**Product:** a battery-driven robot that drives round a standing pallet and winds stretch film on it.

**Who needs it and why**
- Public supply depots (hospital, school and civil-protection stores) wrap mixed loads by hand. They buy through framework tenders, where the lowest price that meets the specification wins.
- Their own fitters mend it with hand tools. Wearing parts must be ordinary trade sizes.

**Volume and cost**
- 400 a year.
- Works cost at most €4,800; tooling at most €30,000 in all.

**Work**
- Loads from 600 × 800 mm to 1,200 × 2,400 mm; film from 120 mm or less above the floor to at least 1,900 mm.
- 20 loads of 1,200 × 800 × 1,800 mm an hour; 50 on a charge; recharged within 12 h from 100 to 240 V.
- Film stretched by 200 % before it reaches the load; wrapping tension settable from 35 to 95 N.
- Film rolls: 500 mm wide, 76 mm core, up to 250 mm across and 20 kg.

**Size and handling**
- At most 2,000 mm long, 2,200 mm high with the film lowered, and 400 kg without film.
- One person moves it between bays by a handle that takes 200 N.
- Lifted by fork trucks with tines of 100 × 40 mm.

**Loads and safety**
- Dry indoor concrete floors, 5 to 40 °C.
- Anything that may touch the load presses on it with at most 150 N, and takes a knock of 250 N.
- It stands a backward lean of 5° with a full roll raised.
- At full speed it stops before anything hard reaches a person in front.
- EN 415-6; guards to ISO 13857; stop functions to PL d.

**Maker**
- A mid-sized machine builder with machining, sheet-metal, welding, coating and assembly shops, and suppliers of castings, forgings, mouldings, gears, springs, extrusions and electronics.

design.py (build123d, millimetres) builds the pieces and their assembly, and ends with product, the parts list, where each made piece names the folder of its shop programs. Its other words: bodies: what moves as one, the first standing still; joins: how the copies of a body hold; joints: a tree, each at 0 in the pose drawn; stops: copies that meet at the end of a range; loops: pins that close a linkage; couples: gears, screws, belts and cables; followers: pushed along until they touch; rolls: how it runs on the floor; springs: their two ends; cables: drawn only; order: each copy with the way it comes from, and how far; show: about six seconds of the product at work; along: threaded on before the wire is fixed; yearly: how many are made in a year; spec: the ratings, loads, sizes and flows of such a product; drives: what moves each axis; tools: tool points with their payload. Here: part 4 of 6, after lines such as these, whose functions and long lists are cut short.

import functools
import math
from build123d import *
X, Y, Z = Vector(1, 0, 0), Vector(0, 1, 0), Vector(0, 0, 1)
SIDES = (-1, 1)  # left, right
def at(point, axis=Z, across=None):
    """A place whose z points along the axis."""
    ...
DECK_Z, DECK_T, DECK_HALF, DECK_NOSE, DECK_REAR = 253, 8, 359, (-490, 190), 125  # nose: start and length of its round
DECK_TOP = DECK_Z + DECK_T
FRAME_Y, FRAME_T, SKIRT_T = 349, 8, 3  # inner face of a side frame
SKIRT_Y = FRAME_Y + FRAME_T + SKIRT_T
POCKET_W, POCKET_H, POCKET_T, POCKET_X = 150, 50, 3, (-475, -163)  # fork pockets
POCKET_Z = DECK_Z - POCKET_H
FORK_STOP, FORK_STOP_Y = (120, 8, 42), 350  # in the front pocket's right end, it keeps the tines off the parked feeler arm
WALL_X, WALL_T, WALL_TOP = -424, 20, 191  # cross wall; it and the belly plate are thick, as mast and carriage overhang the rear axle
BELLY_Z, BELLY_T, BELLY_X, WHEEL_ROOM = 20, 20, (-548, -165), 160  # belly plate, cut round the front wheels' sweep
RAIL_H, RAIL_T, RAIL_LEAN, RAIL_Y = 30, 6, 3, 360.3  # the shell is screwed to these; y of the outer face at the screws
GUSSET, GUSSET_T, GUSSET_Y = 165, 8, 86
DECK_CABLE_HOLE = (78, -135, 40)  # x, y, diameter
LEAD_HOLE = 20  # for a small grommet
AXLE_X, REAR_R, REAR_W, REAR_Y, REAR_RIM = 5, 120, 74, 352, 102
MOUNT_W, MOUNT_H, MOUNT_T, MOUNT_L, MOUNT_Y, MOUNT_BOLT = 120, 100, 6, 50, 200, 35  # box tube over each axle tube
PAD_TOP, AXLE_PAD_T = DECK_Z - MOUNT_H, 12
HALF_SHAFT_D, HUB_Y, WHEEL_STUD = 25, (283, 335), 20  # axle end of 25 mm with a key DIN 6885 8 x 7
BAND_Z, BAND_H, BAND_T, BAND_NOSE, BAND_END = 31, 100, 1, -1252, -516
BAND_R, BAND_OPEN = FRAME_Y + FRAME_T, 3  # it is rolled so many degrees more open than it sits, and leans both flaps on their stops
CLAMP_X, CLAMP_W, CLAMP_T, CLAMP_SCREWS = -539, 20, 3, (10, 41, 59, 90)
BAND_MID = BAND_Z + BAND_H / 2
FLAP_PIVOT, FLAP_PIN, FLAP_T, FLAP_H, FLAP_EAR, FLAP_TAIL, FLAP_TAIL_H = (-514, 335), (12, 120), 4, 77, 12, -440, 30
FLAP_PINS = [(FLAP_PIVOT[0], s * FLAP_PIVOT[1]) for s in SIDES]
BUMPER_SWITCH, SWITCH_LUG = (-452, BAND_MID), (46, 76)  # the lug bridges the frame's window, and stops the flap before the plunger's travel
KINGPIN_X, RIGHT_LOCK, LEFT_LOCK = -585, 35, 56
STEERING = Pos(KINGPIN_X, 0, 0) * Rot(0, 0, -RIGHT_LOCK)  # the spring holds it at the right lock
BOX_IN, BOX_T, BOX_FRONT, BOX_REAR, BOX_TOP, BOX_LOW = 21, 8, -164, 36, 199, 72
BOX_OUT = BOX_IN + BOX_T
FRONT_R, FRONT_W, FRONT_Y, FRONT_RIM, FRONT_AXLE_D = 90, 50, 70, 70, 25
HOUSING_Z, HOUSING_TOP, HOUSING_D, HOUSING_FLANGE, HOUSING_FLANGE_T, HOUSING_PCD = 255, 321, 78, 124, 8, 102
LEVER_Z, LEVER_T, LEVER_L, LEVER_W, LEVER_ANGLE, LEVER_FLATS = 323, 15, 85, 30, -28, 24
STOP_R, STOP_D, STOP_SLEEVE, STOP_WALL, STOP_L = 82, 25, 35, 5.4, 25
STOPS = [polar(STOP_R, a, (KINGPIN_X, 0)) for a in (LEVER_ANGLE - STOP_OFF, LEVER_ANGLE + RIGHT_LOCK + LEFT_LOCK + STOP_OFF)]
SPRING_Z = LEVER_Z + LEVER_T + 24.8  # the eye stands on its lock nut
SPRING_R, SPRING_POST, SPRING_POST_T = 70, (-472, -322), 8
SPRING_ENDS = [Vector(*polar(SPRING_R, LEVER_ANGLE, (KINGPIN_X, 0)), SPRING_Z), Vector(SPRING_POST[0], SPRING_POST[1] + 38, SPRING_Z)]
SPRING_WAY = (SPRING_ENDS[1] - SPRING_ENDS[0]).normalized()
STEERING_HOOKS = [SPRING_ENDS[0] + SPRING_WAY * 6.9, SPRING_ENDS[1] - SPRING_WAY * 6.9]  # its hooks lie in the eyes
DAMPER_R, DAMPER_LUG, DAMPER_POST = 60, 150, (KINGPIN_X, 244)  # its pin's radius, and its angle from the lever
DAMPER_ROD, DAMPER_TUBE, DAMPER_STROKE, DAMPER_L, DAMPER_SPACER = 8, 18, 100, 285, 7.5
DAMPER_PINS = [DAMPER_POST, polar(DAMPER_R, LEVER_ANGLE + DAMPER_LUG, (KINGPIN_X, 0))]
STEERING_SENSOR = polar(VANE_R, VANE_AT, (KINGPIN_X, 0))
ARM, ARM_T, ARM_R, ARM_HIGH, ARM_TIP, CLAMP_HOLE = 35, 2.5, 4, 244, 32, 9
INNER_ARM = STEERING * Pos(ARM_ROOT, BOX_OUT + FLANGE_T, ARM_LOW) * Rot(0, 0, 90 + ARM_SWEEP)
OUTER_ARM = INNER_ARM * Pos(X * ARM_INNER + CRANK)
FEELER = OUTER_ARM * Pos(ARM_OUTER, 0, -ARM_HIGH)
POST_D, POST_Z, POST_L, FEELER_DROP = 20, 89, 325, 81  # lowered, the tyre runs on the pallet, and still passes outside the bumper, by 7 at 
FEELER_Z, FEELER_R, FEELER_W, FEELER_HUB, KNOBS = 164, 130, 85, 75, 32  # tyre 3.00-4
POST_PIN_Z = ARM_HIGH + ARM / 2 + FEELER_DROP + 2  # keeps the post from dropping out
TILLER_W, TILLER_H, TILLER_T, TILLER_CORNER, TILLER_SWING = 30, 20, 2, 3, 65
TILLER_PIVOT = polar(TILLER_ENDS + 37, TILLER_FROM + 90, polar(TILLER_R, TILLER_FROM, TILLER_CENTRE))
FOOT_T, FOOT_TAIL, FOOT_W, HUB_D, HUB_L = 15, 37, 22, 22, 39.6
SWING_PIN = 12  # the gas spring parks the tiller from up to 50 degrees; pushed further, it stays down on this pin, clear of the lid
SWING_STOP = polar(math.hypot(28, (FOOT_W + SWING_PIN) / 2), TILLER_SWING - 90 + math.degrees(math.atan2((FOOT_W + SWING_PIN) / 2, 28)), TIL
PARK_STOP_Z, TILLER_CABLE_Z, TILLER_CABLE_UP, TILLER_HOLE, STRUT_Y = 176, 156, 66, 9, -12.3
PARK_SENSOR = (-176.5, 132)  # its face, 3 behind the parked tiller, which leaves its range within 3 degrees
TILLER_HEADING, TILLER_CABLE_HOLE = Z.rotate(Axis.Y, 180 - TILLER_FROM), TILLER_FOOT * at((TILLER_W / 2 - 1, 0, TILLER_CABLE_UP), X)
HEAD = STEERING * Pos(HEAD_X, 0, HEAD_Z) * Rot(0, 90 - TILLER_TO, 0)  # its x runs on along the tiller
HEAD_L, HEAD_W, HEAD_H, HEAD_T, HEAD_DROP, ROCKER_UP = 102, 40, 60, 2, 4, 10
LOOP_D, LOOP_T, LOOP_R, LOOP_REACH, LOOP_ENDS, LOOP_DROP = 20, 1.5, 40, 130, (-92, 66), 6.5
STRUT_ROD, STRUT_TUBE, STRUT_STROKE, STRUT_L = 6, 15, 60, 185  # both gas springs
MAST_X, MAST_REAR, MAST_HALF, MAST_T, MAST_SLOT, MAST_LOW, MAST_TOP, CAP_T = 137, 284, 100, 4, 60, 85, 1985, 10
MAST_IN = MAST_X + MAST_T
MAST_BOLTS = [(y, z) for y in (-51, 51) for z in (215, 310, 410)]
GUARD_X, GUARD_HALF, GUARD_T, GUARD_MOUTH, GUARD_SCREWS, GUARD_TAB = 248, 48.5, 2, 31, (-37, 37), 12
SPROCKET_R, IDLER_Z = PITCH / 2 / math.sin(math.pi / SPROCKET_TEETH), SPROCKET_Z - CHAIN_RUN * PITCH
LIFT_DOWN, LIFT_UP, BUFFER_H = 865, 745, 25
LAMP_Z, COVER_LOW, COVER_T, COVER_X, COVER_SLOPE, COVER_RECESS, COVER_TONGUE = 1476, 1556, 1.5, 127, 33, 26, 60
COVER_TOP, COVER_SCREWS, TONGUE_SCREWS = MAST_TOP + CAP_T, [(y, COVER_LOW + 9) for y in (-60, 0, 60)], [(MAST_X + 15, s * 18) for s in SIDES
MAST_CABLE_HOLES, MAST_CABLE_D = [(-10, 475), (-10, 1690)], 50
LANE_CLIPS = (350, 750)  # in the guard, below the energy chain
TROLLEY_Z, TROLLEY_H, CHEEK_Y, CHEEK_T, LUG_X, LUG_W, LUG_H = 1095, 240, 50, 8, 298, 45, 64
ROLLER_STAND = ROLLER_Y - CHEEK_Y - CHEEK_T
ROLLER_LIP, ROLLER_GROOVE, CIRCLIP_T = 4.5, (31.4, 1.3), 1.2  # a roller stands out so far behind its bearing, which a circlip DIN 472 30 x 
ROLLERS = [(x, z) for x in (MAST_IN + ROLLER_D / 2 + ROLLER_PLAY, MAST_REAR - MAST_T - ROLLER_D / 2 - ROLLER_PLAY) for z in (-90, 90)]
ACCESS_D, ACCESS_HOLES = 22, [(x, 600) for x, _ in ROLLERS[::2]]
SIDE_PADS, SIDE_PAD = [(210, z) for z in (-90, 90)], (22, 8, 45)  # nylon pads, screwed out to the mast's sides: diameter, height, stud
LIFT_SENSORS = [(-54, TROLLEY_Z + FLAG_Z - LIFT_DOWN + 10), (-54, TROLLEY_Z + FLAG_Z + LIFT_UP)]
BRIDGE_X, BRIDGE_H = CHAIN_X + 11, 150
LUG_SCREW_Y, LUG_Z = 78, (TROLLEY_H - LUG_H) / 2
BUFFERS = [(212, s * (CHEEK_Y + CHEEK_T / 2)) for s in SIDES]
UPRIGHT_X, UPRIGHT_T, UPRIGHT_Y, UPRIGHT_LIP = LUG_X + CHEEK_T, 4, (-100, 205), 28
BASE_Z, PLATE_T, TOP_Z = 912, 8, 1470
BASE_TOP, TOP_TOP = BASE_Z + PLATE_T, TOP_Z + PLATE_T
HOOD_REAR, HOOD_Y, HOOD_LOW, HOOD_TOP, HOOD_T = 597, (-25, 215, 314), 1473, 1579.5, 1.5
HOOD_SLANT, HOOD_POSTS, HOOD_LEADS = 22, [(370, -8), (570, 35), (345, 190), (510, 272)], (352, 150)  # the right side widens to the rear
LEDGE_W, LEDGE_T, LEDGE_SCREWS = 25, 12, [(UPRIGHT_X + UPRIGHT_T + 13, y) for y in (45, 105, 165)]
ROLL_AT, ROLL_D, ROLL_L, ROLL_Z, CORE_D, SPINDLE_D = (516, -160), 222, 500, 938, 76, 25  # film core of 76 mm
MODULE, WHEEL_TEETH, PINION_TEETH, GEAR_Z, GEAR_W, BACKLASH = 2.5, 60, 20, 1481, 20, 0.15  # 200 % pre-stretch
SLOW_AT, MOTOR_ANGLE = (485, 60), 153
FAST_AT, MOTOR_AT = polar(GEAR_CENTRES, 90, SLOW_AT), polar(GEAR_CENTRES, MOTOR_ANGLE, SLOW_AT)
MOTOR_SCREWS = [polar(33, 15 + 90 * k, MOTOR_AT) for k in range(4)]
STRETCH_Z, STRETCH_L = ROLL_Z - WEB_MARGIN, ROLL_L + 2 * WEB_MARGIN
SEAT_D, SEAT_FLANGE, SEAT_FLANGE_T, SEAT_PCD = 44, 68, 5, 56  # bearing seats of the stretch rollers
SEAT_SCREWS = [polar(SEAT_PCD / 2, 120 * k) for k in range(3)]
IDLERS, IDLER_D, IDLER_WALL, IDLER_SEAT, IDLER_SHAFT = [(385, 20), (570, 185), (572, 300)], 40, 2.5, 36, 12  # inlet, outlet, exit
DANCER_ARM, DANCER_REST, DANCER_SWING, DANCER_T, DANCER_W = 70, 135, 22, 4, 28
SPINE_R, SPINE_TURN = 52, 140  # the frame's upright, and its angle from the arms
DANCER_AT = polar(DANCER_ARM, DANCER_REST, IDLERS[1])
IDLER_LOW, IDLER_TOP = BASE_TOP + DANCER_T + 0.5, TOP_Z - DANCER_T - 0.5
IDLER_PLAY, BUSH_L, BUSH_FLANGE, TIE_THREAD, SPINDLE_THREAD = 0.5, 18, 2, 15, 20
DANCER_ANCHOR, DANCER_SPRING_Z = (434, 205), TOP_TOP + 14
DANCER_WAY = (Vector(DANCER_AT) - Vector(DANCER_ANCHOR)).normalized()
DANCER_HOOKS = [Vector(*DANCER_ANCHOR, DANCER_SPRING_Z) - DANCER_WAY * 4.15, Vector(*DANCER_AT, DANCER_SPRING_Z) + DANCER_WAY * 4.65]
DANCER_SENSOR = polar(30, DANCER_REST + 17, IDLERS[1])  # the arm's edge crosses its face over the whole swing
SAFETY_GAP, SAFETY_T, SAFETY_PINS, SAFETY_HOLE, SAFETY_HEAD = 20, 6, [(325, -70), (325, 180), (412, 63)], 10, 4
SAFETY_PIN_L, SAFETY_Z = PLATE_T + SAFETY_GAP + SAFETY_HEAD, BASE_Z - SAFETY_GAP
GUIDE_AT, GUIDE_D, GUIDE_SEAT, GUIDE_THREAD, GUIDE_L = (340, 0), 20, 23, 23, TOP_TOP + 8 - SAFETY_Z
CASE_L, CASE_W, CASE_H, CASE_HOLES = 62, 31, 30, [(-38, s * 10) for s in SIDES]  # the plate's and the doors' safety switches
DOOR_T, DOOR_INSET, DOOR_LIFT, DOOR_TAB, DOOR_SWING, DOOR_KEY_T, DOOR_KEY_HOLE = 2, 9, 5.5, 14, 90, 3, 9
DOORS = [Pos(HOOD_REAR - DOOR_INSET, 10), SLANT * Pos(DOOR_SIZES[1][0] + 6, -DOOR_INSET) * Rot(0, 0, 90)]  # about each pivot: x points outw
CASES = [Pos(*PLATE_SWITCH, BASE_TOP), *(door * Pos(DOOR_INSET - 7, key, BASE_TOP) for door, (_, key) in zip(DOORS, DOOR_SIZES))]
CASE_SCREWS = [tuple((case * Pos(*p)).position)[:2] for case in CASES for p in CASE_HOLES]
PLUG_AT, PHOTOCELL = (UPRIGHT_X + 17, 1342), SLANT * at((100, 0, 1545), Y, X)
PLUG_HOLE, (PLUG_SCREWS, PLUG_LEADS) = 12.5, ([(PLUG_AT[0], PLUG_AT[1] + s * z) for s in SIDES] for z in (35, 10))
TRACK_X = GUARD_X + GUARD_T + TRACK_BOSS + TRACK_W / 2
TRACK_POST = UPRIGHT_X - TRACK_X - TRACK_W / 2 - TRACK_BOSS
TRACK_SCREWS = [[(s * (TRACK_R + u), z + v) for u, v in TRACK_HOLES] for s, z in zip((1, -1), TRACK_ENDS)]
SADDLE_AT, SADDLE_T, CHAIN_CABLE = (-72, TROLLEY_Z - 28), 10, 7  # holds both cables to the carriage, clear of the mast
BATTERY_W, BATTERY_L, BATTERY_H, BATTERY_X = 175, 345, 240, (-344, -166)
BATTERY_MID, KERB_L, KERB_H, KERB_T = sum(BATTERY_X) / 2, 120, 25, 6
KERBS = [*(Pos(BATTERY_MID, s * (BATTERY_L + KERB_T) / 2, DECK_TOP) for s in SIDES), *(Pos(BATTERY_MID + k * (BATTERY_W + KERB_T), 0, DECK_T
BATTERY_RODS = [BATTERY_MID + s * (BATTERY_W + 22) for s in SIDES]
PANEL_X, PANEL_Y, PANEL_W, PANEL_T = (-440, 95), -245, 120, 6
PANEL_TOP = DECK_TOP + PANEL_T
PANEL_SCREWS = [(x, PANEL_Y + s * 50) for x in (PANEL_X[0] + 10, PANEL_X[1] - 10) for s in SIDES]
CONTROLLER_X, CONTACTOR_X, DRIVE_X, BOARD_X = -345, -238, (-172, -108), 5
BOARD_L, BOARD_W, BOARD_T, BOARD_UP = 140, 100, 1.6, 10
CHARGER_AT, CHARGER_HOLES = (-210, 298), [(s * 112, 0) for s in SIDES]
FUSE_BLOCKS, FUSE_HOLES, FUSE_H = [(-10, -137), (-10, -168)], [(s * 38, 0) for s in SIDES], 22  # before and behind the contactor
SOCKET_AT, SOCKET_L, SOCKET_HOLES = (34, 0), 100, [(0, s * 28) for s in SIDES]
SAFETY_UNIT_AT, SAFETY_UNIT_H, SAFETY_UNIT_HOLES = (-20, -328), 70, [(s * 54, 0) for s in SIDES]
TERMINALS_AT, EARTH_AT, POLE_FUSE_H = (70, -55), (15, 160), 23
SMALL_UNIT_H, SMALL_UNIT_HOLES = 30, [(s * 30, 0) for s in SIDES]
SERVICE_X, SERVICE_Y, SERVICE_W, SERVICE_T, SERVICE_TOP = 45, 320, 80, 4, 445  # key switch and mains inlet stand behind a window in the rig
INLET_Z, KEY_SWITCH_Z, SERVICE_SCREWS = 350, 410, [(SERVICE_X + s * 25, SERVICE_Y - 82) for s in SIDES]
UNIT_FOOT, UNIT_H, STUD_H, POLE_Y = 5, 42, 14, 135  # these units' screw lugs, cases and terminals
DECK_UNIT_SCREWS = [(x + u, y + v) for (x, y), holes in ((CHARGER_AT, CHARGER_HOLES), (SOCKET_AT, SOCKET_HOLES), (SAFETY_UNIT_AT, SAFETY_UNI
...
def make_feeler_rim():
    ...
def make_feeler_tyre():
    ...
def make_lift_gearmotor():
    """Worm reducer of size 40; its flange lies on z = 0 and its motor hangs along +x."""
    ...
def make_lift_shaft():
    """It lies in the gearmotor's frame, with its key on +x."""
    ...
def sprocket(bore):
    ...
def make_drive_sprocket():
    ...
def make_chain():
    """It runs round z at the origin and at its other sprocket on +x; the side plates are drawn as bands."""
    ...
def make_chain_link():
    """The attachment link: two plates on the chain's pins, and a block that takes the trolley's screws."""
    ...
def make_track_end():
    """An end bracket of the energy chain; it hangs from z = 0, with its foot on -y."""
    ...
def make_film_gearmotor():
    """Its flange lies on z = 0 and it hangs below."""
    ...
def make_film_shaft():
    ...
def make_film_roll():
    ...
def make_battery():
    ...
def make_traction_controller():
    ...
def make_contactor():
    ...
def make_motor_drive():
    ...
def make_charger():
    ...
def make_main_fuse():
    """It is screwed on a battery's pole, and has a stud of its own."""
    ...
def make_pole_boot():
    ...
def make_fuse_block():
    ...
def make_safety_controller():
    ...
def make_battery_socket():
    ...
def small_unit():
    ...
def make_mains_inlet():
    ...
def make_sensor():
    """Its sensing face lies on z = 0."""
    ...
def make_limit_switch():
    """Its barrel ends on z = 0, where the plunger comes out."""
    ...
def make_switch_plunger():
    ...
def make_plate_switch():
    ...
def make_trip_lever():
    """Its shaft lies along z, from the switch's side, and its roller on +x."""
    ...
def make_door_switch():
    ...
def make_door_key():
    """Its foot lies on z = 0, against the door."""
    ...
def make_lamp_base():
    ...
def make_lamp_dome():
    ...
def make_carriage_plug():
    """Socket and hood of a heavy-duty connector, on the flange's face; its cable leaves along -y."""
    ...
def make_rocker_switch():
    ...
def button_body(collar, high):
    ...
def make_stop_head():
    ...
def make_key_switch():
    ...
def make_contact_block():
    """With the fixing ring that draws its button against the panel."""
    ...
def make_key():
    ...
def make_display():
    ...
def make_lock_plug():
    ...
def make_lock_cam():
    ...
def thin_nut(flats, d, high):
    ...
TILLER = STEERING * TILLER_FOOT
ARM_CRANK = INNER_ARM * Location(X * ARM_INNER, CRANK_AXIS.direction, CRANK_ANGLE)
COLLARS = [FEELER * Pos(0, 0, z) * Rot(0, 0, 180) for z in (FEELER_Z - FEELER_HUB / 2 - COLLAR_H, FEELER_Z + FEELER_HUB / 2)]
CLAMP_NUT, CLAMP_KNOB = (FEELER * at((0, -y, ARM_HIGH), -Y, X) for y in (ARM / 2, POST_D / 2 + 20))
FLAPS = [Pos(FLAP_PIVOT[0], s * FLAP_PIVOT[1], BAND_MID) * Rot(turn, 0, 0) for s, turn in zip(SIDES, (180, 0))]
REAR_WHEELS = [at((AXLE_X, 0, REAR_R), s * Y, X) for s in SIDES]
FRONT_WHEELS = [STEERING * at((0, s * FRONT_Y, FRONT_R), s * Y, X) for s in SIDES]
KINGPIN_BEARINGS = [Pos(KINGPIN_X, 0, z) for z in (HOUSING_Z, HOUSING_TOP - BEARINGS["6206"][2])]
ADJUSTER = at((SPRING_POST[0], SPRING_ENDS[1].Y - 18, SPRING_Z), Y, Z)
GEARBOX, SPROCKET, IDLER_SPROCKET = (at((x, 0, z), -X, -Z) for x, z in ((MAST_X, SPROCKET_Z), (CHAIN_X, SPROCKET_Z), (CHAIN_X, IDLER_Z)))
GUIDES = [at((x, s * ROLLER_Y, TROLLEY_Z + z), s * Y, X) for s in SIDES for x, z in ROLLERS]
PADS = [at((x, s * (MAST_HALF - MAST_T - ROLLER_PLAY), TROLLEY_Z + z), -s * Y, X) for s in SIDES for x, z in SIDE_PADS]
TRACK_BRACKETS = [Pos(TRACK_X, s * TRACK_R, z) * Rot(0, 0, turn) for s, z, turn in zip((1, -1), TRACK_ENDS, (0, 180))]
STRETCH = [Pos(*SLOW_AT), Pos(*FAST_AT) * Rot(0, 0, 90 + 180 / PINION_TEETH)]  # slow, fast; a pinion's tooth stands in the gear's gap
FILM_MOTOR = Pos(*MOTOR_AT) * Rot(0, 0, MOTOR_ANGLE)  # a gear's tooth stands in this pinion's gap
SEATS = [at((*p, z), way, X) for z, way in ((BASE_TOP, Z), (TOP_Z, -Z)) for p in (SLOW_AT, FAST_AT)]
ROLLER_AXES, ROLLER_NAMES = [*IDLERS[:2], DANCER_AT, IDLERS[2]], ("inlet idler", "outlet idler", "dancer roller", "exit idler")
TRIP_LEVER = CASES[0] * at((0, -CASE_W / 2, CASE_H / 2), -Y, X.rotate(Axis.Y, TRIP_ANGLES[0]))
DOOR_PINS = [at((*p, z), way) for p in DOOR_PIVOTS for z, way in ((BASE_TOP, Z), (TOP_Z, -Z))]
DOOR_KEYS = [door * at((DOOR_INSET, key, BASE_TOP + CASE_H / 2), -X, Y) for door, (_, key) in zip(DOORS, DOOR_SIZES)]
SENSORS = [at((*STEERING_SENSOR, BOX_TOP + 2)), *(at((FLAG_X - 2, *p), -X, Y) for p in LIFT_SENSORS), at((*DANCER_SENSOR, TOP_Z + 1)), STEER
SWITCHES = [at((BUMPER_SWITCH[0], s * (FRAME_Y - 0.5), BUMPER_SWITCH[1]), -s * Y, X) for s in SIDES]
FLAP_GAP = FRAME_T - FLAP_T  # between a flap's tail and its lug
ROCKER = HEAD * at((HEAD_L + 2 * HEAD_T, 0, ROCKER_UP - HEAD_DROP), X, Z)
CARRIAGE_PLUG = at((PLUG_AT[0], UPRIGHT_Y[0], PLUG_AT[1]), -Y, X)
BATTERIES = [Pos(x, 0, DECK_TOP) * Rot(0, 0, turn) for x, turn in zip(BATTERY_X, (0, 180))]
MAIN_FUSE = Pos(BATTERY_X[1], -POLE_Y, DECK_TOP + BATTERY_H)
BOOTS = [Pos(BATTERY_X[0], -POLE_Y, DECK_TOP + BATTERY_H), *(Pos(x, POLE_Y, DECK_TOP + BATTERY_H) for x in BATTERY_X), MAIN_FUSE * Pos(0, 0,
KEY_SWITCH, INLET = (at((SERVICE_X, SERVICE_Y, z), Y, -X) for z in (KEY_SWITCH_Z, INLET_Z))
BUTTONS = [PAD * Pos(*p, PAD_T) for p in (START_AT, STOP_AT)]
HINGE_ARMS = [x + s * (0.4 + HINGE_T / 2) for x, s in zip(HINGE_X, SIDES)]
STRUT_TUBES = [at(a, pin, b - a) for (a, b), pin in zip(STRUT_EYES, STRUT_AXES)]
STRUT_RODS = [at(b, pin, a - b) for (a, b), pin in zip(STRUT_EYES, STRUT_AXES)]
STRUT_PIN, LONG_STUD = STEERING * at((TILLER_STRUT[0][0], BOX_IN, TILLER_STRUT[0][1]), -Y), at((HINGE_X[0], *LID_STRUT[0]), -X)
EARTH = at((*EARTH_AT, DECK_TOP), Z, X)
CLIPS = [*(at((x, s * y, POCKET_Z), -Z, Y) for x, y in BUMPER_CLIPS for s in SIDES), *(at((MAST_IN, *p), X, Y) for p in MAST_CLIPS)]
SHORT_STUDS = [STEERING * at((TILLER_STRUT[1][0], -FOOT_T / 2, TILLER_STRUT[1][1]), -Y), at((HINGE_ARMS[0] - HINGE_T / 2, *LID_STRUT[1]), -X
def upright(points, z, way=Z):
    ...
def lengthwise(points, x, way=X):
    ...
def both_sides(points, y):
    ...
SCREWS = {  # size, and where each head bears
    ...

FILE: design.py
    "Seat screw": ("ISO7380 M5x12", [seat * Pos(*p, SEAT_FLANGE_T) for seat in SEATS for p in SEAT_SCREWS]),
    "Ledge screw": ("ISO4762 M8x16", upright(LEDGE_SCREWS, TOP_TOP)),
    "Idler screw": ("ISO10642 M6x20", upright(IDLERS, BASE_Z, -Z) + upright(IDLERS, TOP_TOP)),
    "Dancer screw": ("ISO4762 M6x16", upright([DANCER_AT], IDLER_LOW - DANCER_T, -Z)),
    "Spring screw": ("ISO4762 M6x25", upright([DANCER_ANCHOR], TOP_Z + 26)),
    "Motor screw": ("ISO10642 M6x16", upright(MOTOR_SCREWS, TOP_TOP)),
    "Gear screw": ("ISO4762 M6x16", upright([SLOW_AT, FAST_AT, MOTOR_AT], GEAR_Z + GEAR_W + 1.5)),
    "Spindle screw": ("ISO7380 M10x25", upright([ROLL_AT], BASE_Z, -Z)),

    "Hood screw": ("ISO7380 M6x12", upright(HOOD_POSTS, HOOD_TOP)),
    "Safety screw": ("ISO10642 M4x12", upright(SAFETY_PINS, SAFETY_Z - SAFETY_T, -Z)),
    "Guide screw": ("ISO10642 M8x25", upright([GUIDE_AT], SAFETY_Z - SAFETY_T, -Z)),
    "Case screw": ("ISO4762 M4x35", upright(CASE_SCREWS, BASE_TOP + CASE_H)),
    "Door key screw": ("ISO7380 M4x6", [key * at((s * DOOR_KEY_HOLE, 0, -DOOR_T), -Z, X) for key in DOOR_KEYS for s in SIDES]),
    "Plug screw": ("ISO4762 M4x12", [at((x, UPRIGHT_Y[0] + UPRIGHT_T, z), Y) for x, z in PLUG_SCREWS]),
    "Panel screw": ("ISO4762 M6x12", upright(PANEL_SCREWS, PANEL_TOP)),
    "Unit screw": ("ISO4762 M5x10", upright(PANEL_UNIT_SCREWS, PANEL_TOP + UNIT_FOOT) + upright(DECK_UNIT_SCREWS, DECK_TOP + UNIT_FOOT)),
    "Service screw": ("ISO4762 M6x12", upright(SERVICE_SCREWS, DECK_TOP + SERVICE_T)),
    "Inlet screw": ("ISO4762 M5x10", [INLET * p for p in upright(SMALL_UNIT_HOLES, UNIT_FOOT)]),
    "Earth screw": ("ISO4762 M5x10", [EARTH * Pos(0, 0, 1.4)]),
    "Board screw": ("ISO7045 M3x6", upright(BOARD_POSTS, PANEL_TOP + BOARD_UP + BOARD_T)),
    "Keeper screw": ("ISO4762 M6x10", upright(KEEPER_SCREWS, DECK_TOP + KEEPER_T)),
    "Lid screw": ("ISO7380 M5x12", upright(LID_SCREWS, LID_PAD_Z - LID_WASHER_T, -Z)),
    "Keypad screw": ("ISO7380 M4x12", [PAD * p for p in upright(PAD_SCREWS, PAD_T)]),
    "Key board screw": ("ISO7045 M3x6", [PAD * p for p in upright(KEY_BOARD_HOLES, -KEY_BOARD_DOWN - BOARD_T, -Z)]),
}
NUTS = {
    "Axle nut": ("ISO7040 M10", [Pos(p.position.X, p.position.Y, PAD_TOP + MOUNT_T) for p in SCREWS["Axle bolt"][1]]),
    "Wheel nut": ("ISO7040 M12", [p * Pos(0, 0, HUB_Y[1] + 3) for p in REAR_WHEELS]),
    "Kingpin nut": ("ISO10511 M20x1.5", [Pos(KINGPIN_X, 0, LEVER_Z + LEVER_T + 3)]),
    "Lever nut": ("ISO4032 M8", [at((SPRING_ENDS[0].X, SPRING_ENDS[0].Y, LEVER_Z + LEVER_T))]),
    "Park nut": ("ISO4035 M8", [STEERING * at((BOX_FRONT, 0, PARK_STOP_Z), -X, Y)]),
    "Pivot nut": ("ISO4035 M10", [STEERING * at((TILLER_PIVOT[0], BOX_OUT, TILLER_PIVOT[1]), Y)]),
    "Roller nut": ("ISO4035 M10", [at((x, s * CHEEK_Y, TROLLEY_Z + z), -s * Y, Z) for s in SIDES for x, z in ROLLERS[:2]]),
    "Pad nut": ("ISO4035 M8", [at((x, s * CHEEK_Y, TROLLEY_Z + z), -s * Y, Z) for s in SIDES for x, z in SIDE_PADS]),
    "Lid pivot nut": ("ISO4035 M6", [at((x - s * HINGE_POST_T, *HINGE_AT), -s * X) for x, s in zip(HINGE_X, SIDES)]),
    "Rod nut": ("ISO4035 M8", upright([(x, 0) for x in BATTERY_RODS], DECK_TOP)),
    "Clamp nut": ("ISO4032 M8", [CLAMP_NUT]),
    "Adjuster nut": ("ISO4032 M8", [at((SPRING_POST[0], y, SPRING_Z), way, X) for y, way in ((SPRING_POST[1], Y), (SPRING_POST[1] - SPRING_POST_T, -Y))]),
    "Tensioner nut": ("ISO7040 M12", lengthwise([(0, IDLER_Z)], MAST_X - 2.5, -X)),
    "Battery nut": ("ISO7040 M8", upright([(x, 0) for x in BATTERY_RODS], DECK_TOP + BATTERY_H + 3)),
    "Pole nut": ("ISO4032 M8", [p * Pos(0, 0, 3) for p in BOOTS]),
    "Spring nut": ("ISO4035 M6", upright([DANCER_ANCHOR], TOP_TOP)),
    "Sensor nut": ("ISO4035 M12x1", [at((*STEERING_SENSOR, DECK_Z), -Z, X), *lengthwise(LIFT_SENSORS, MAST_X, -X), at((*DANCER_SENSOR, TOP_TOP)),
                                     STEERING * at((BOX_FRONT, 0, PARK_SENSOR[1]), -X, Y)]),
    "Switch nut": ("ISO4035 M12x1", [at((BUMPER_SWITCH[0], s * (FRAME_Y - FRAME_T), BUMPER_SWITCH[1]), -s * Y, X) for s in SIDES]),
    "Keypad nut": ("ISO10511 M4", [PAD * p for p in upright(PAD_SCREWS, -LID_T - 0.8, -Z)]),
}
WASHERS = {  # name as sold, bore, outside, thickness, places
    "Wheel washer": ("washer 13 x 37 x 3", 13, 37, 3, [p * Pos(0, 0, HUB_Y[1]) for p in REAR_WHEELS]),
    "Kingpin shim": ("spacer ring 30.1 x 38 x 2", 30.1, 38, LEVER_Z - HOUSING_TOP, [Pos(KINGPIN_X, 0, HOUSING_TOP)]),
    "Kingpin spacer": ("spacer sleeve 30.1 x 38 x 34", 30.1, 38, HOUSING_TOP - HOUSING_Z - 2 * BEARINGS["6206"][2], [KINGPIN_BEARINGS[0] * Pos(0, 0, BEARINGS["6206"][2])]),
    "Kingpin washer": ("ISO7089 M20", 21, 37, 3, [Pos(KINGPIN_X, 0, LEVER_Z + LEVER_T)]),
    "Mast washer": ("ISO7089 M12", 13, 24, 2.5, lengthwise(MAST_BOLTS, MAST_IN)),
    "Tensioner washer": ("ISO7089 M12", 13, 24, 2.5, lengthwise([(0, IDLER_Z)], MAST_X, -X)),
    "Flap washer": ("ISO7089 M12", 13, 24, 2.5, upright(FLAP_PINS, BELLY_Z + BELLY_T)),
    "Door spacer": ("spacer sleeve 6.2 x 10 x 5.5", 6.2, 10, DOOR_LIFT, DOOR_PINS),
    "Lid washer": ("washer DIN 7349 5.3 x 15 x 2", 5.3, 15, LID_WASHER_T, upright(LID_SCREWS, LID_PAD_Z, -Z)),
    "Strut washer": ("ISO7089 M6", 6.4, 12, 1.6, [SHORT_STUDS[0], SHORT_STUDS[1] * Pos(0, 0, 6.4)]),
    "Strut spacer": ("spacer sleeve 6.2 x 10 x 5.5", 6.2, 10, 5.5, [STRUT_PIN * at((0, 0, 2 * BOX_IN), -Z), LONG_STUD]),
    "Strut sleeve": ("spacer sleeve 6.2 x 10 x 30", 6.2, 10, 30, [STRUT_PIN]),
    "Damper spacer": ("spacer sleeve 8.2 x 14 x 7.5", 8.2, 14, DAMPER_SPACER, upright(DAMPER_PINS, LEVER_Z + LEVER_T)),
    "Earth washer": ("toothed lock washer DIN 6797 A 5.3", 5.3, 10, 0.6, [EARTH]),
    "Keypad washer": ("ISO7089 M4", 4.3, 9, 0.8, [PAD * p for p in upright(PAD_SCREWS, -LID_T, -Z)]),
    "Dancer washer": ("washer 12.2 x 24 x 0.5, nylon", 12.2, 24, IDLER_LOW - DANCER_T - BASE_TOP, upright(IDLERS[1:2], BASE_TOP)),
    "Gear spacer": ("spacer ring 15 x 21 x 3", 15.05, 21, GEAR_Z - TOP_TOP, upright([SLOW_AT, FAST_AT], TOP_TOP)),
    "Gear washer": ("washer 6.4 x 25 x 1.5", 6.4, 25, 1.5, upright([SLOW_AT, FAST_AT, MOTOR_AT], GEAR_Z + GEAR_W)),
    "Idler spacer": ("spacer sleeve 12.2 x 20 x 4.5, nylon", 12.2, 20, IDLER_LOW - BASE_TOP, upright(IDLERS[::2], BASE_TOP) + upright(IDLERS[::2], IDLER_TOP)),
}

GROMMETS = {  # bore, hole, wall, places
    "Deck grommet": (34, DECK_CABLE_HOLE[2], DECK_T, upright([DECK_CABLE_HOLE[:2]], DECK_Z)),
    "Plate grommet": (12, LEAD_HOLE, PLATE_T, [STEERING * at((BOX_FRONT, 0, TILLER_CABLE_Z), X), *upright([HOOD_LEADS], TOP_Z)]),
    "Tiller grommet": (6, TILLER_HOLE, TILLER_T, [STEERING * TILLER_CABLE_HOLE * Pos(0, 0, -TILLER_T / 2)]),
    "Mast grommet": (44, MAST_CABLE_D, MAST_T, lengthwise(MAST_CABLE_HOLES, MAST_X)),
}


def screws(name):
    size, places = SCREWS[name]
    return [place * screw(size) for place in places]


def nuts(name):
    size, places = NUTS[name]
    return [place * nut(size) for place in places]


def washers(name):
    _, *sizes, places = WASHERS[name]
    return [place * washer(*sizes) for place in places]


def grommets(name):
    *sizes, places = GROMMETS[name]
    return [place * grommet(*sizes) for place in places]


def copies(places, piece):
    return [place * piece for place in places]


if __name__ == "__main__":
    assembly = Compound(children=[
        Pos(0, 0, DECK_Z) * make_deck(),  # Deck-1
        *copies([Pos(x, 0, POCKET_Z + POCKET_H / 2) for x in POCKET_X], make_fork_pocket()),  # Fork pocket
        Pos(POCKET_X[0], FORK_STOP_Y, POCKET_Z + POCKET_T) * make_fork_stop(),  # Fork stop-1
        *copies([Pos(0, s * (FRAME_Y + FRAME_T / 2), 0) for s in SIDES], make_side_frame()),  # Side frame
        Pos(WALL_X, 0, 0) * make_cross_wall(),  # Cross wall-1
        Pos(0, 0, BELLY_Z) * make_belly_plate(),  # Belly plate-1
        *copies([Pos(AXLE_X, s * MOUNT_Y, DECK_Z - MOUNT_H / 2) for s in SIDES], make_axle_mount()),  # Axle mount
        Pos(DECK_REAR, 0, 0) * make_mast_bracket(),  # Mast bracket-1
        Pos(0, 0, MAST_LOW - CAP_T) * make_mast_end(),  # Mast shelf-1
        *copies([Pos(DECK_REAR, s * GUSSET_Y, DECK_TOP) for s in SIDES], make_mast_gusset()),  # Mast gusset
        *copies([Pos(0, s * GUSSET_Y, 0) for s in SIDES], make_deck_rib()),  # Deck rib
        *copies([Pos(0, s * GUSSET_Y, 0) for s in SIDES], make_tip_skid()),  # Tip skid
        *copies([Pos(BUMPER_SWITCH[0], s * (FRAME_Y - FRAME_T / 2), BAND_MID) for s in SIDES], make_switch_lug()),  # Switch lug
        *copies([Pos(0, s * RAIL_Y, SHELL_SCREW_Z) * Rot(90 + s * RAIL_LEAN, 0, 0) * Pos(0, 0, s * RAIL_T / 2) for s in SIDES], make_shell_rail()),  # Shell rail
        *copies(KERBS, make_battery_kerb()),  # Battery kerb
        *copies(upright(STOPS, DECK_TOP), make_stop_post()),  # Stop post
        *copies(upright(STOPS, LEVER_Z + LEVER_T - STOP_L), make_stop_sleeve()),  # Stop sleeve
        at((*DAMPER_POST, LEVER_Z + LEVER_T), -Z) * make_damper_post(),  # Damper post-1
        Pos(*SPRING_POST) * make_spring_post(),  # Spring post-1
        *copies([Pos(x - s * HINGE_POST_T / 2, 0, 0) for x, s in zip(HINGE_X, SIDES)], make_hinge_post()),  # Hinge post
        *copies([at((x - s * HINGE_POST_T, *LID_STOP), s * X) for x, s in zip(HINGE_X, SIDES)], turned((6, 0, 12))),  # Lid stop
        Pos(0, SKIRT_T / 2 - SKIRT_Y, 0) * make_skirt(),  # Skirt-1
        Pos(0, SKIRT_Y - SKIRT_T / 2, 0) * make_right_skirt(),  # Right skirt-1
        *screws("Skirt screw"),  # Skirt screw
        *washers("Flap washer"),  # Flap washer
        *copies(FLAPS, make_bumper_flap()),  # Bumper flap
        *copies(upright(FLAP_PINS, BELLY_Z), turned((FLAP_PIN[0], 0, FLAP_PIN[1]), edge=1.2)),  # Flap pivot
        Pos(0, 0, BAND_Z) * make_bumper_band(),  # Bumper band-1
        *copies([Pos(CLAMP_X, s * (BAND_R + BAND_T + CLAMP_T / 2), BAND_Z) for s in SIDES], make_bumper_clamp()),  # Bumper clamp
        *screws("Bumper screw"),  # Bumper screw

        Pos(AXLE_X, 0, REAR_R) * make_transaxle(),  # Transaxle-1
        *copies(REAR_WHEELS, make_half_shaft()),  # Half shaft
        *screws("Axle bolt"),  # Axle bolt
        *nuts("Axle nut"),  # Axle nut
        *copies(REAR_WHEELS, make_rear_rim()),  # Rear rim
        *copies(REAR_WHEELS, make_rear_tyre()),  # Rear tyre
        *washers("Wheel washer"),  # Wheel washer
        *nuts("Wheel nut"),  # Wheel nut

        Pos(KINGPIN_X, 0, 0) * make_kingpin_housing(),  # Kingpin housing-1
        *copies(KINGPIN_BEARINGS, bearing_ring("6206", False)),  # Kingpin bearing
        *copies(KINGPIN_BEARINGS, bearing_ring("6206", True)),  # Kingpin bearing inner ring
        *screws("Housing screw"),  # Housing screw
        STEERING * Pos(0, 0, BOX_TOP - BOX_T) * make_steering_top(),  # Steering top-1
        STEERING * Pos(0, -BOX_IN - BOX_T / 2, 0) * make_left_steering_cheek(),  # Left steering cheek-1
        STEERING * Pos(0, BOX_IN + BOX_T / 2, 0) * make_right_steering_cheek(),  # Right steering cheek-1
        STEERING * Pos(BOX_FRONT, 0, 0) * make_steering_front(),  # Steering front-1
        STEERING * at((0, 0, FRONT_R), Y, X) * make_front_axle(),  # Front axle-1
        Pos(KINGPIN_X, 0, 0) * Rot(0, 0, LEVER_ANGLE) * make_kingpin(),  # Kingpin-1
        *copies(FRONT_WHEELS, make_front_rim()),  # Front rim
        *copies(FRONT_WHEELS, make_front_tyre()),  # Front tyre
        *copies(FRONT_WHEELS, wheel_bearings(FRONT_W)),  # Front wheel bearings
        *copies([p * Pos(0, 0, FRONT_W + 0.05) for p in FRONT_WHEELS], make_circlip()),  # Circlip
        *washers("Kingpin spacer"),  # Kingpin spacer
        *washers("Kingpin shim"),  # Kingpin shim
        Pos(KINGPIN_X, 0, LEVER_Z) * Rot(0, 0, LEVER_ANGLE) * make_steering_lever(),  # Steering lever-1
        *washers("Kingpin washer"),  # Kingpin washer
        *nuts("Kingpin nut"),  # Kingpin nut
        at(SPRING_ENDS[0] - Z * 18, Z, SPRING_WAY) * eye_bolt(20),  # Lever eye-1
        *nuts("Lever nut"),  # Lever nut
        ADJUSTER * eye_bolt(40),  # Spring adjuster-1
        *nuts("Adjuster nut"),  # Adjuster nut
        at(STEERING_HOOKS[0], SPRING_WAY, Z.cross(SPRING_WAY)) * make_steering_spring(),  # Steering spring-1
        *washers("Damper spacer"),  # Damper spacer
        STRUT_TUBES[2] * strut_tube(DAMPER_ROD, DAMPER_TUBE, DAMPER_STROKE),  # Damper-1
        STRUT_RODS[2] * strut_rod(DAMPER_ROD, DAMPER_STROKE, DAMPER_L),  # Damper rod-1
        *copies(upright(DAMPER_PINS, LEVER_Z + LEVER_T), shoulder_screw(8, 16, 6, 11, 13, 5.5)),  # Damper stud

        STEERING * Pos(0, BOX_OUT, 0) * make_arm_flange(),  # Arm flange-1
        INNER_ARM * make_inner_arm(),  # Inner arm-1
        ARM_CRANK * make_arm_crank(),  # Arm crank-1
        OUTER_ARM * make_outer_arm(),  # Outer arm-1
        FEELER * at((ARM_TIP, 0, ARM_HIGH), X, Y) * make_arm_plug(),  # Arm plug-1
        *nuts("Clamp nut"),  # Clamp nut
        *screws("Feeler screw"),  # Feeler screw
        CLAMP_KNOB * make_clamp_knob(),  # Clamp knob-1
        FEELER * Pos(0, 0, POST_Z) * make_feeler_post(),  # Feeler post-1
        FEELER * at((-12, 0, POST_PIN_Z), X) * turned((4, 0, 24), edge=0.4),  # Post pin-1
        *copies(COLLARS, make_set_collar()),  # Set collar
        *screws("Collar screw"),  # Collar screw
        FEELER * Pos(0, 0, FEELER_Z) * make_feeler_rim(),  # Feeler rim-1
        FEELER * Pos(0, 0, FEELER_Z) * make_feeler_tyre(),  # Feeler tyre-1
        FEELER * Pos(0, 0, FEELER_Z - FEELER_HUB / 2) * wheel_bearings(FEELER_HUB),  # Feeler wheel bearings-1

        STEERING * make_tiller_tube(),  # Tiller tube-1
        TILLER * make_tiller_foot(),  # Tiller foot-1
        TILLER * at((0, 0, 0), Y, X) * make_tiller_hub(),  # Tiller hub-1
        *copies([TILLER * at((0, s * HUB_L / 2, 0), s * Y, X) for s in SIDES], turned((14, -11, 0), (20, 0, 1), bore=12.05, edge=0.3)),  # Tiller bush
        HEAD * Pos(0, 0, -HEAD_DROP) * make_head_collar(),  # Head collar-1
        HEAD * Pos(HEAD_T, 0, -HEAD_DROP) * make_tiller_head(),  # Tiller head-1
        HEAD * Pos(HEAD_T + HEAD_L, 0, -HEAD_DROP) * make_head_end(),  # Head end-1
        *copies([HEAD * Pos(0, 0, -LOOP_DROP) * Rot(turn, 0, 0) for turn in (180, 0)], make_tiller_loop()),  # Tiller loop
        ROCKER * make_rocker_switch(),  # Drive rocker-1
        STEERING * at((TILLER_PIVOT[0], BOX_IN, TILLER_PIVOT[1]), -Y) * shoulder_screw(12, 50, 10, 16, 18, 8),  # Tiller pivot-1
        *nuts("Pivot nut"),  # Pivot nut
        STEERING * at((SWING_STOP[0], -30, SWING_STOP[1]), Y) * turned((SWING_PIN, 0, 60), edge=0.8),  # Swing stop-1
        *screws("Park stop"),  # Park stop
        *nuts("Park nut"),  # Park nut
        STRUT_TUBES[0] * strut_tube(STRUT_ROD, STRUT_TUBE, STRUT_STROKE),  # Tiller gas spring-1
        STRUT_RODS[0] * strut_rod(STRUT_ROD, STRUT_STROKE, STRUT_L),  # Tiller gas spring rod-1
        STRUT_TUBES[1] * strut_tube(STRUT_ROD, STRUT_TUBE, STRUT_STROKE),  # Lid gas spring-1
        STRUT_RODS[1] * strut_rod(STRUT_ROD, STRUT_STROKE, STRUT_L),  # Lid gas spring rod-1
        STRUT_PIN * shoulder_screw(6, 50, 5, 9.5, 10, 4.5),  # Strut pin-1
        *washers("Strut sleeve"),  # Strut sleeve
        LONG_STUD * shoulder_screw(6, 12, 5, 9.5, 10, 4.5),  # Long stud-1
        *copies(SHORT_STUDS, shoulder_screw(6, 8, 5, 9.5, 10, 4.5)),  # Short stud
        *washers("Strut spacer"),  # Strut spacer
        *washers("Strut washer"),  # Strut washer

        Pos(0, 0, 0) * make_mast(),  # Mast-1
        Pos(0, 0, MAST_TOP) * make_mast_end(),  # Mast cap-1
        *copies(both_sides(ACCESS_HOLES, MAST_HALF), make_hole_plug()),  # Hole plug
        *washers("Mast washer"),  # Mast washer
        *screws("Mast bolt"),  # Mast bolt
        *copies(upright(BUFFERS, MAST_LOW) + upright(BUFFERS, MAST_TOP, -Z), turned((6, -10, 0), (20, 0, BUFFER_H))),  # Buffer
        GEARBOX * make_lift_gearmotor(),  # Lift gearmotor-1
        GEARBOX * make_lift_shaft(),  # Lift shaft-1
        *screws("Gearbox screw"),  # Gearbox screw
        SPROCKET * make_drive_sprocket(),  # Drive sprocket-1
        *screws("Sprocket screw"),  # Sprocket screw
        at((MAST_IN, 0, IDLER_Z), X) * make_tensioner_spacer(),  # Tensioner spacer-1
        IDLER_SPROCKET * sprocket(20.1),  # Idler sprocket-1
        IDLER_SPROCKET * turned((20, -6, 6), bore=12.05, edge=0.3),  # Idler sprocket bearing-1
        *screws("Tensioner bolt"),  # Tensioner bolt
        *washers("Tensioner washer"),  # Tensioner washer
        *nuts("Tensioner nut"),  # Tensioner nut
        SPROCKET * make_chain(),  # Chain-1
        Pos(0, 0, 0) * make_chain_guard(),  # Chain guard-1
        *screws("Guard screw"),  # Guard screw
        *copies(TRACK_BRACKETS, make_track_end()),  # Track end
        *screws("Track screw"),  # Track screw
        *copies(lengthwise(TRACK_SCREWS[1], UPRIGHT_X - TRACK_POST), standoff(5, TRACK_POST, 8)),  # Track post
        at((UPRIGHT_X, *SADDLE_AT), -X, Y) * make_cable_saddle(),  # Cable saddle-1
        *screws("Track post screw"),  # Track post screw
        *copies([at((TRACK_X, GUARD_HALF - GUARD_T, z), -Y, X) for z in LANE_CLIPS], cable_clip(18)),  # Lane clip
        Pos(0, 0, 0) * make_head_cover(),  # Head cover-1
        Pos(0, 0, COVER_TOP) * make_cover_top(),  # Cover top-1
        Pos(0, 0, 0) * make_cover_floor(),  # Cover floor-1
        *screws("Cover screw"),  # Cover screw
        *screws("Tongue screw"),  # Tongue screw
        at((MAST_X, 0, LAMP_Z), -X) * make_lamp_base(),  # Lamp base-1
        at((MAST_X, 0, LAMP_Z), -X) * make_lamp_dome(),  # Lamp dome-1
        at((MAST_IN, 0, LAMP_Z), X, Z) * thin_nut(24, 20, 3),  # Lamp nut-1

        *copies([Pos(0, s * (CHEEK_Y + CHEEK_T / 2), TROLLEY_Z) for s in SIDES], make_trolley_cheek()),  # Trolley cheek
        Pos(BRIDGE_X, 0, TROLLEY_Z) * make_trolley_bridge(),  # Trolley bridge-1

        *copies([Pos(LUG_X, 0, TROLLEY_Z + s * LUG_Z) * Rot(turn, 0, 0) for turn in (180, 0) for s in SIDES], make_trolley_lug()),  # Trolley lug
        *copies([p * Pos(0, 0, -ROLLER_STAND) for p in GUIDES], make_roller_spacer()),  # Roller spacer
        *copies(GUIDES, make_guide_roller()),  # Guide roller
        *copies(GUIDES, bearing_ring("6200", False)),  # Guide bearing
        *copies(GUIDES, bearing_ring("6200", True)),  # Guide bearing inner ring
        *copies([p * Pos(0, 0, -(ROLLER_GROOVE[1] + CIRCLIP_T) / 2) for p in GUIDES], make_roller_circlip()),  # Roller circlip
        *screws("Front roller screw"),  # Front roller screw
        *screws("Rear roller screw"),  # Rear roller screw
        *nuts("Roller nut"),  # Roller nut
        *copies(PADS, make_side_pad()),  # Side pad
        *nuts("Pad nut"),  # Pad nut
        Pos(0, 0, TROLLEY_Z) * make_chain_link(),  # Chain link-1
        *screws("Link screw"),  # Link screw

        Pos(0, 0, 0) * make_carriage_upright(),  # Carriage upright-1
        Pos(0, 0, BASE_Z) * make_carriage_base(),  # Carriage base-1
        Pos(0, 0, TOP_Z) * make_carriage_ledge(),  # Carriage ledge-1
        Pos(0, 0, TOP_Z) * make_carriage_top(),  # Carriage top-1
        *screws("Carriage screw"),  # Carriage screw
        *screws("Ledge screw"),  # Ledge screw
        *copies(SEATS, make_bearing_seat()),  # Bearing seat
        *copies([p * Pos(0, 0, -PLATE_T) for p in SEATS], bearing_ring("6202", False)),  # Stretch bearing
        *copies([p * Pos(0, 0, -PLATE_T) for p in SEATS], bearing_ring("6202", True)),  # Stretch bearing inner ring
        *screws("Seat screw"),  # Seat screw
        *copies([p * Pos(0, 0, STRETCH_Z) for p in STRETCH], make_stretch_tube()),  # Stretch tube
        *copies([p * Pos(0, 0, STRETCH_Z) for p in STRETCH], make_stretch_sleeve()),  # Stretch sleeve
        *copies([p * at((0, 0, STRETCH_Z), -Z, X) for p in STRETCH], make_lower_journal()),  # Lower journal
        *copies([p * Pos(0, 0, STRETCH_Z + STRETCH_L) for p in STRETCH], make_upper_journal()),  # Upper journal
        *washers("Gear spacer"),  # Gear spacer
        *copies([p * Pos(4.5, 0, GEAR_Z + GEAR_W / 2) for p in STRETCH], make_gear_key()),  # Gear key
        STRETCH[0] * Pos(0, 0, GEAR_Z) * make_stretch_gear(),  # Stretch gear-1
        *copies([p * Pos(0, 0, GEAR_Z) for p in (STRETCH[1], FILM_MOTOR)], make_stretch_pinion()),  # Stretch pinion
        *washers("Gear washer"),  # Gear washer
        *screws("Gear screw"),  # Gear screw
        Pos(*MOTOR_AT, TOP_Z) * make_film_gearmotor(),  # Film gearmotor-1
        FILM_MOTOR * Pos(0, 0, TOP_Z) * make_film_shaft(),  # Film shaft-1
        *screws("Motor screw"),  # Motor screw
        *copies(upright(IDLERS, BASE_TOP), make_idler_shaft()),  # Idler shaft
        *screws("Idler screw"),  # Idler screw
        *washers("Idler spacer"),  # Idler spacer
        *copies(upright(ROLLER_AXES, IDLER_LOW + IDLER_PLAY + BUSH_FLANGE), make_idler_tube()),  # Idler tube
        *copies(upright(ROLLER_AXES, IDLER_LOW + IDLER_PLAY) + upright(ROLLER_AXES, IDLER_TOP - IDLER_PLAY, -Z), make_idler_plug()),  # Idler plug
        *copies(upright(ROLLER_AXES, IDLER_LOW + IDLER_PLAY) + upright(ROLLER_AXES, IDLER_TOP - IDLER_PLAY, -Z), turned((20, 0, 1), (14, 1, 12), bore=12.05, edge=0.3)),  # Idler bush
        Pos(*IDLERS[1]) * Rot(0, 0, DANCER_REST + SPINE_TURN - 180) * make_dancer_frame(),  # Dancer frame-1
        *washers("Dancer washer"),  # Dancer washer
        Pos(*DANCER_AT, IDLER_LOW) * make_dancer_shaft(),  # Dancer shaft-1
        *screws("Dancer screw"),  # Dancer screw
        Pos(*DANCER_AT, IDLER_TOP + DANCER_T) * make_spring_pin(),  # Spring pin-1
        *screws("Spring screw"),  # Spring screw
        *nuts("Spring nut"),  # Spring nut
        at(DANCER_HOOKS[0], DANCER_WAY, Z.cross(DANCER_WAY)) * make_dancer_spring(),  # Dancer spring-1
        *copies(upright(HOOD_POSTS, TOP_TOP), standoff(6, HOOD_TOP - HOOD_T - TOP_TOP, 8)),  # Hood post
        Pos(0, 0, 0) * make_gear_hood(),  # Gear hood-1
        *screws("Hood screw"),  # Hood screw
        PHOTOCELL * turned((18, -55, 0), (24, 0, 5)),  # Photocell-1
        PHOTOCELL * Pos(0, 0, -HOOD_T - 4) * thin_nut(24, 18, 4),  # Photocell nut-1
        CARRIAGE_PLUG * make_carriage_plug(),  # Carriage plug-1
        *screws("Plug screw"),  # Plug screw
        Pos(0, 0, SAFETY_Z - SAFETY_T) * make_safety_plate(),  # Safety plate-1
        *copies(upright(SAFETY_PINS, SAFETY_Z, -Z), make_safety_pin()),  # Safety pin
        *screws("Safety screw"),  # Safety screw
        Pos(*GUIDE_AT, SAFETY_Z) * make_plate_guide(),  # Plate guide-1
        *copies([Pos(*GUIDE_AT, z) for z in (BASE_TOP, TOP_TOP)], turned((GUIDE_SEAT, -5.5, 0), (30, 0, 1.5), bore=GUIDE_D + 0.1, edge=0.4)),  # Guide bush
        *screws("Guide screw"),  # Guide screw
        CASES[0] * make_plate_switch(),  # Plate switch-1
        TRIP_LEVER * make_trip_lever(),  # Trip lever-1
        Pos(0, 0, 0) * make_inlet_guard(),  # Inlet guard-1
        DOORS[0] * make_roller_door(),  # Roller door-1
        DOORS[1] * make_nip_guard(),  # Nip guard-1
        *washers("Door spacer"),  # Door spacer
        *copies(DOOR_PINS, shoulder_screw(6, 8, 5, 9.5, 10, 4.5)),  # Door pivot
        *copies(CASES[1:], make_door_switch()),  # Door switch
        *copies(DOOR_KEYS, make_door_key()),  # Door key
        *screws("Door key screw"),  # Door key screw
        *screws("Case screw"),  # Case screw
        Pos(*ROLL_AT, BASE_TOP) * make_roll_spindle(),  # Roll spindle-1
        *screws("Spindle screw"),  # Spindle screw
        Pos(*ROLL_AT, BASE_TOP) * make_lower_core_plug(),  # Lower core plug-1
        Pos(*ROLL_AT, ROLL_Z) * make_film_roll(),  # Film roll-1
        at((*ROLL_AT, ROLL_Z + ROLL_L + 4), -Z, X) * make_upper_core_plug(),  # Upper core plug-1

        SENSORS[0] * make_sensor(),  # Steering sensor-1
        *copies(SENSORS[1:3], make_sensor()),  # Sensor
        SENSORS[3] * make_sensor(),  # Dancer sensor-1
        SENSORS[4] * make_sensor(),  # Tiller sensor-1
        *nuts("Sensor nut"),  # Sensor nut
        *copies(SWITCHES, make_limit_switch()),  # Stop switch
        *copies([p * Pos(0, 0, -FLAP_GAP - 0.5) for p in SWITCHES], make_switch_plunger()),  # Switch plunger
        *nuts("Switch nut"),  # Switch nut
        *grommets("Deck grommet"),  # Deck grommet
        *grommets("Plate grommet"),  # Plate grommet
        *grommets("Tiller grommet"),  # Tiller grommet
        *grommets("Mast grommet"),  # Mast grommet
        *copies(CLIPS, cable_clip(26)),  # Cable clip
        *copies(BATTERIES, make_battery()),  # Battery
        Pos(BATTERY_MID, 0, DECK_TOP + BATTERY_H) * make_battery_bar(),  # Battery bar-1
        *copies(upright([(x, 0) for x in BATTERY_RODS], DECK_Z + 271), turned((8, -270, 0), edge=0.6)),  # Battery rod
        *nuts("Rod nut"),  # Rod nut
        *nuts("Battery nut"),  # Battery nut
        Pos(0, 0, DECK_TOP) * make_control_plate(),  # Control plate-1
        *screws("Panel screw"),  # Panel screw
        Pos(CONTROLLER_X, PANEL_Y, PANEL_TOP) * make_traction_controller(),  # Traction controller-1
        Pos(CONTACTOR_X, PANEL_Y, PANEL_TOP) * make_contactor(),  # Contactor-1
        *copies([Pos(x, PANEL_Y, PANEL_TOP) for x in DRIVE_X], make_motor_drive()),  # Motor drive
        Pos(*CHARGER_AT, DECK_TOP) * make_charger(),  # Charger-1
        MAIN_FUSE * make_main_fuse(),  # Main fuse-1
        *nuts("Pole nut"),  # Pole nut
        *copies(BOOTS, make_pole_boot()),  # Pole boot
        Pos(*SOCKET_AT, DECK_TOP) * make_battery_socket(),  # Battery connector-1
        Pos(*TERMINALS_AT, DECK_TOP) * small_unit(),  # Terminal block-1
        Pos(*FUSE_BLOCKS[0], DECK_TOP) * make_fuse_block(),  # Fuse block-1
        Pos(*FUSE_BLOCKS[1], DECK_TOP) * make_fuse_block(),  # Drive fuse block-1
        Pos(*SAFETY_UNIT_AT, DECK_TOP) * make_safety_controller(),  # Safety controller-1
        Pos(0, 0, 0) * make_service_bracket(),  # Service bracket-1
        *screws("Service screw"),  # Service screw
        INLET * make_mains_inlet(),  # Mains inlet-1
        *screws("Inlet screw"),  # Inlet screw
        KEY_SWITCH * make_key_switch(),  # Key switch-1
        KEY_SWITCH * Pos(0, 0, -SERVICE_T) * make_contact_block(),  # Key switch contacts-1
        *screws("Unit screw"),  # Unit screw
        *washers("Earth washer"),  # Earth washer
        EARTH * Pos(0, 0, 0.6) * make_ring_terminal_terminal(),  # Earth tag-1
        EARTH * Pos(0, 0, 0.6) * make_ring_terminal_sleeve(),  # Earth tag sleeve-1
        *screws("Earth screw"),  # Earth screw
        *copies(upright(BOARD_POSTS, PANEL_TOP), standoff(3, BOARD_UP, 5)),  # Board post
        Pos(BOARD_X, PANEL_Y, PANEL_TOP + BOARD_UP) * make_control_board(),  # Control board-1
        *screws("Board screw"),  # Board screw

        Pos(0, 0, 0) * make_shell(),  # Shell-1
        *screws("Shell screw"),  # Shell screw
        Pos(LID_X, 0, 0) * make_lock_keeper(),  # Lock keeper-1
        *screws("Keeper screw"),  # Keeper screw
        *copies([SCOOP_PLANE.location * p for p in upright(LID_RESTS, KEEPER_T + 0.3 - LOCK_GRIP)], turned((12, 0, LID_REST_H), edge=1)),  # Lid rest
        LID_PLANE.location * make_lid(),  # Lid-1
        Pos(0, 0, LID_PAD_Z) * make_hinge_pad(),  # Hinge pad-1
        Pos(0, 0, LID_PLATE_Z) * make_lid_plate(),  # Lid plate-1
        *washers("Lid washer"),  # Lid washer
        *screws("Lid screw"),  # Lid screw
        *copies([Pos(x, 0, 0) for x in HINGE_ARMS], make_hinge_arm()),  # Hinge arm
        *copies([at((x, *HINGE_AT), s * X) for x, s in zip(HINGE_X, SIDES)], shoulder_screw(8, 6, 6, 11, 13, 5.5)),  # Lid pivot
        *nuts("Lid pivot nut"),  # Lid pivot nut
        LOCK * turned((16, 0.2 - LOCK_GRIP, 0), (21, 0, 2), bore=11.1),  # Lock barrel-1
        LOCK * Pos(0, 0, -LID_T - 2.5) * thin_nut(19, 16, 2.5),  # Lock nut-1
        LOCK * make_lock_plug(),  # Lock plug-1
        LOCK * make_lock_cam(),  # Lock cam-1
        PAD * make_keypad_plate(),  # Keypad plate-1
        *screws("Keypad screw"),  # Keypad screw
        *washers("Keypad washer"),  # Keypad washer
        *nuts("Keypad nut"),  # Keypad nut
        *copies([PAD * p for p in upright(KEY_BOARD_HOLES, PAD_T, -Z)], washer(3, 4.2, KEY_BOARD_DOWN + PAD_T)),  # Key board post
        PAD * Pos(0, 0, -KEY_BOARD_DOWN - BOARD_T) * make_keypad_board(),  # Keypad board-1
        *screws("Key board screw"),  # Key board screw
        *copies([PAD * p for p in upright(KEYS, -KEY_BOARD_DOWN)], make_key()),  # Key
        *copies([PAD * p for p in upright(DISPLAYS, -KEY_BOARD_DOWN)], make_display()),  # Display
        BUTTONS[0] * button_body(30, 11),  # Start button-1
        BUTTONS[0] * turned((23, 11, 15), edge=1),  # Start cap-1
        BUTTONS[0] * Pos(0, 0, -PAD_T) * make_contact_block(),  # Start contacts-1
        BUTTONS[1] * button_body(44, 11),  # Stop button-1
        BUTTONS[1] * make_stop_head(),  # Stop head-1
        BUTTONS[1] * Pos(0, 0, -PAD_T) * make_contact_block(),  # Stop contacts-1
    ])


# ======================================== The product

def many(name, *numbers):
    """Copies by name: all of a screw, nut or washer, the first n, or those from one number to another."""
    first, last = (1, len({**SCREWS, **NUTS, **WASHERS, **GROMMETS}[name][-1])) if not numbers else (1, *numbers)[-2:]
    return [f"{name}-{k}" for k in range(first, last + 1)]


def one(*names, number=1):
    return [f"{name}-{number}" for name in names]


def xyz(*point):
    return [round(v, 6) for v in Vector(*point)]


def spot(place, *point):
    return xyz((place * Pos(*point or (0, 0, 0))).position)


def way(place, direction=Z):
    return xyz((place * Pos(direction)).position - place.position)


def made(material, finish, *names):
    return {name: {"folder": name.lower().replace(" ", "_"), "material": material, "finish": finish} for name in names}


def bought(name, material, finish, grams, *threads, **more):
    return {"bought": name, "material": material, "finish": finish, "grams": grams, **({"threads": list(threads)} if threads else {}), **more}


def thread(d, start, end, male=False, pitch=None):
    return {"male": male, "d": d, "pitch": pitch or COARSE[d], "from": xyz(start), "to": xyz(end)}


def stud(d, start, end, pitch=None):
    return thread(d, (0, 0, start), (0, 0, end), True, pitch)


def bore(d, start, end, pitch=None):
    return thread(d, (0, 0, start), (0, 0, end), False, pitch)
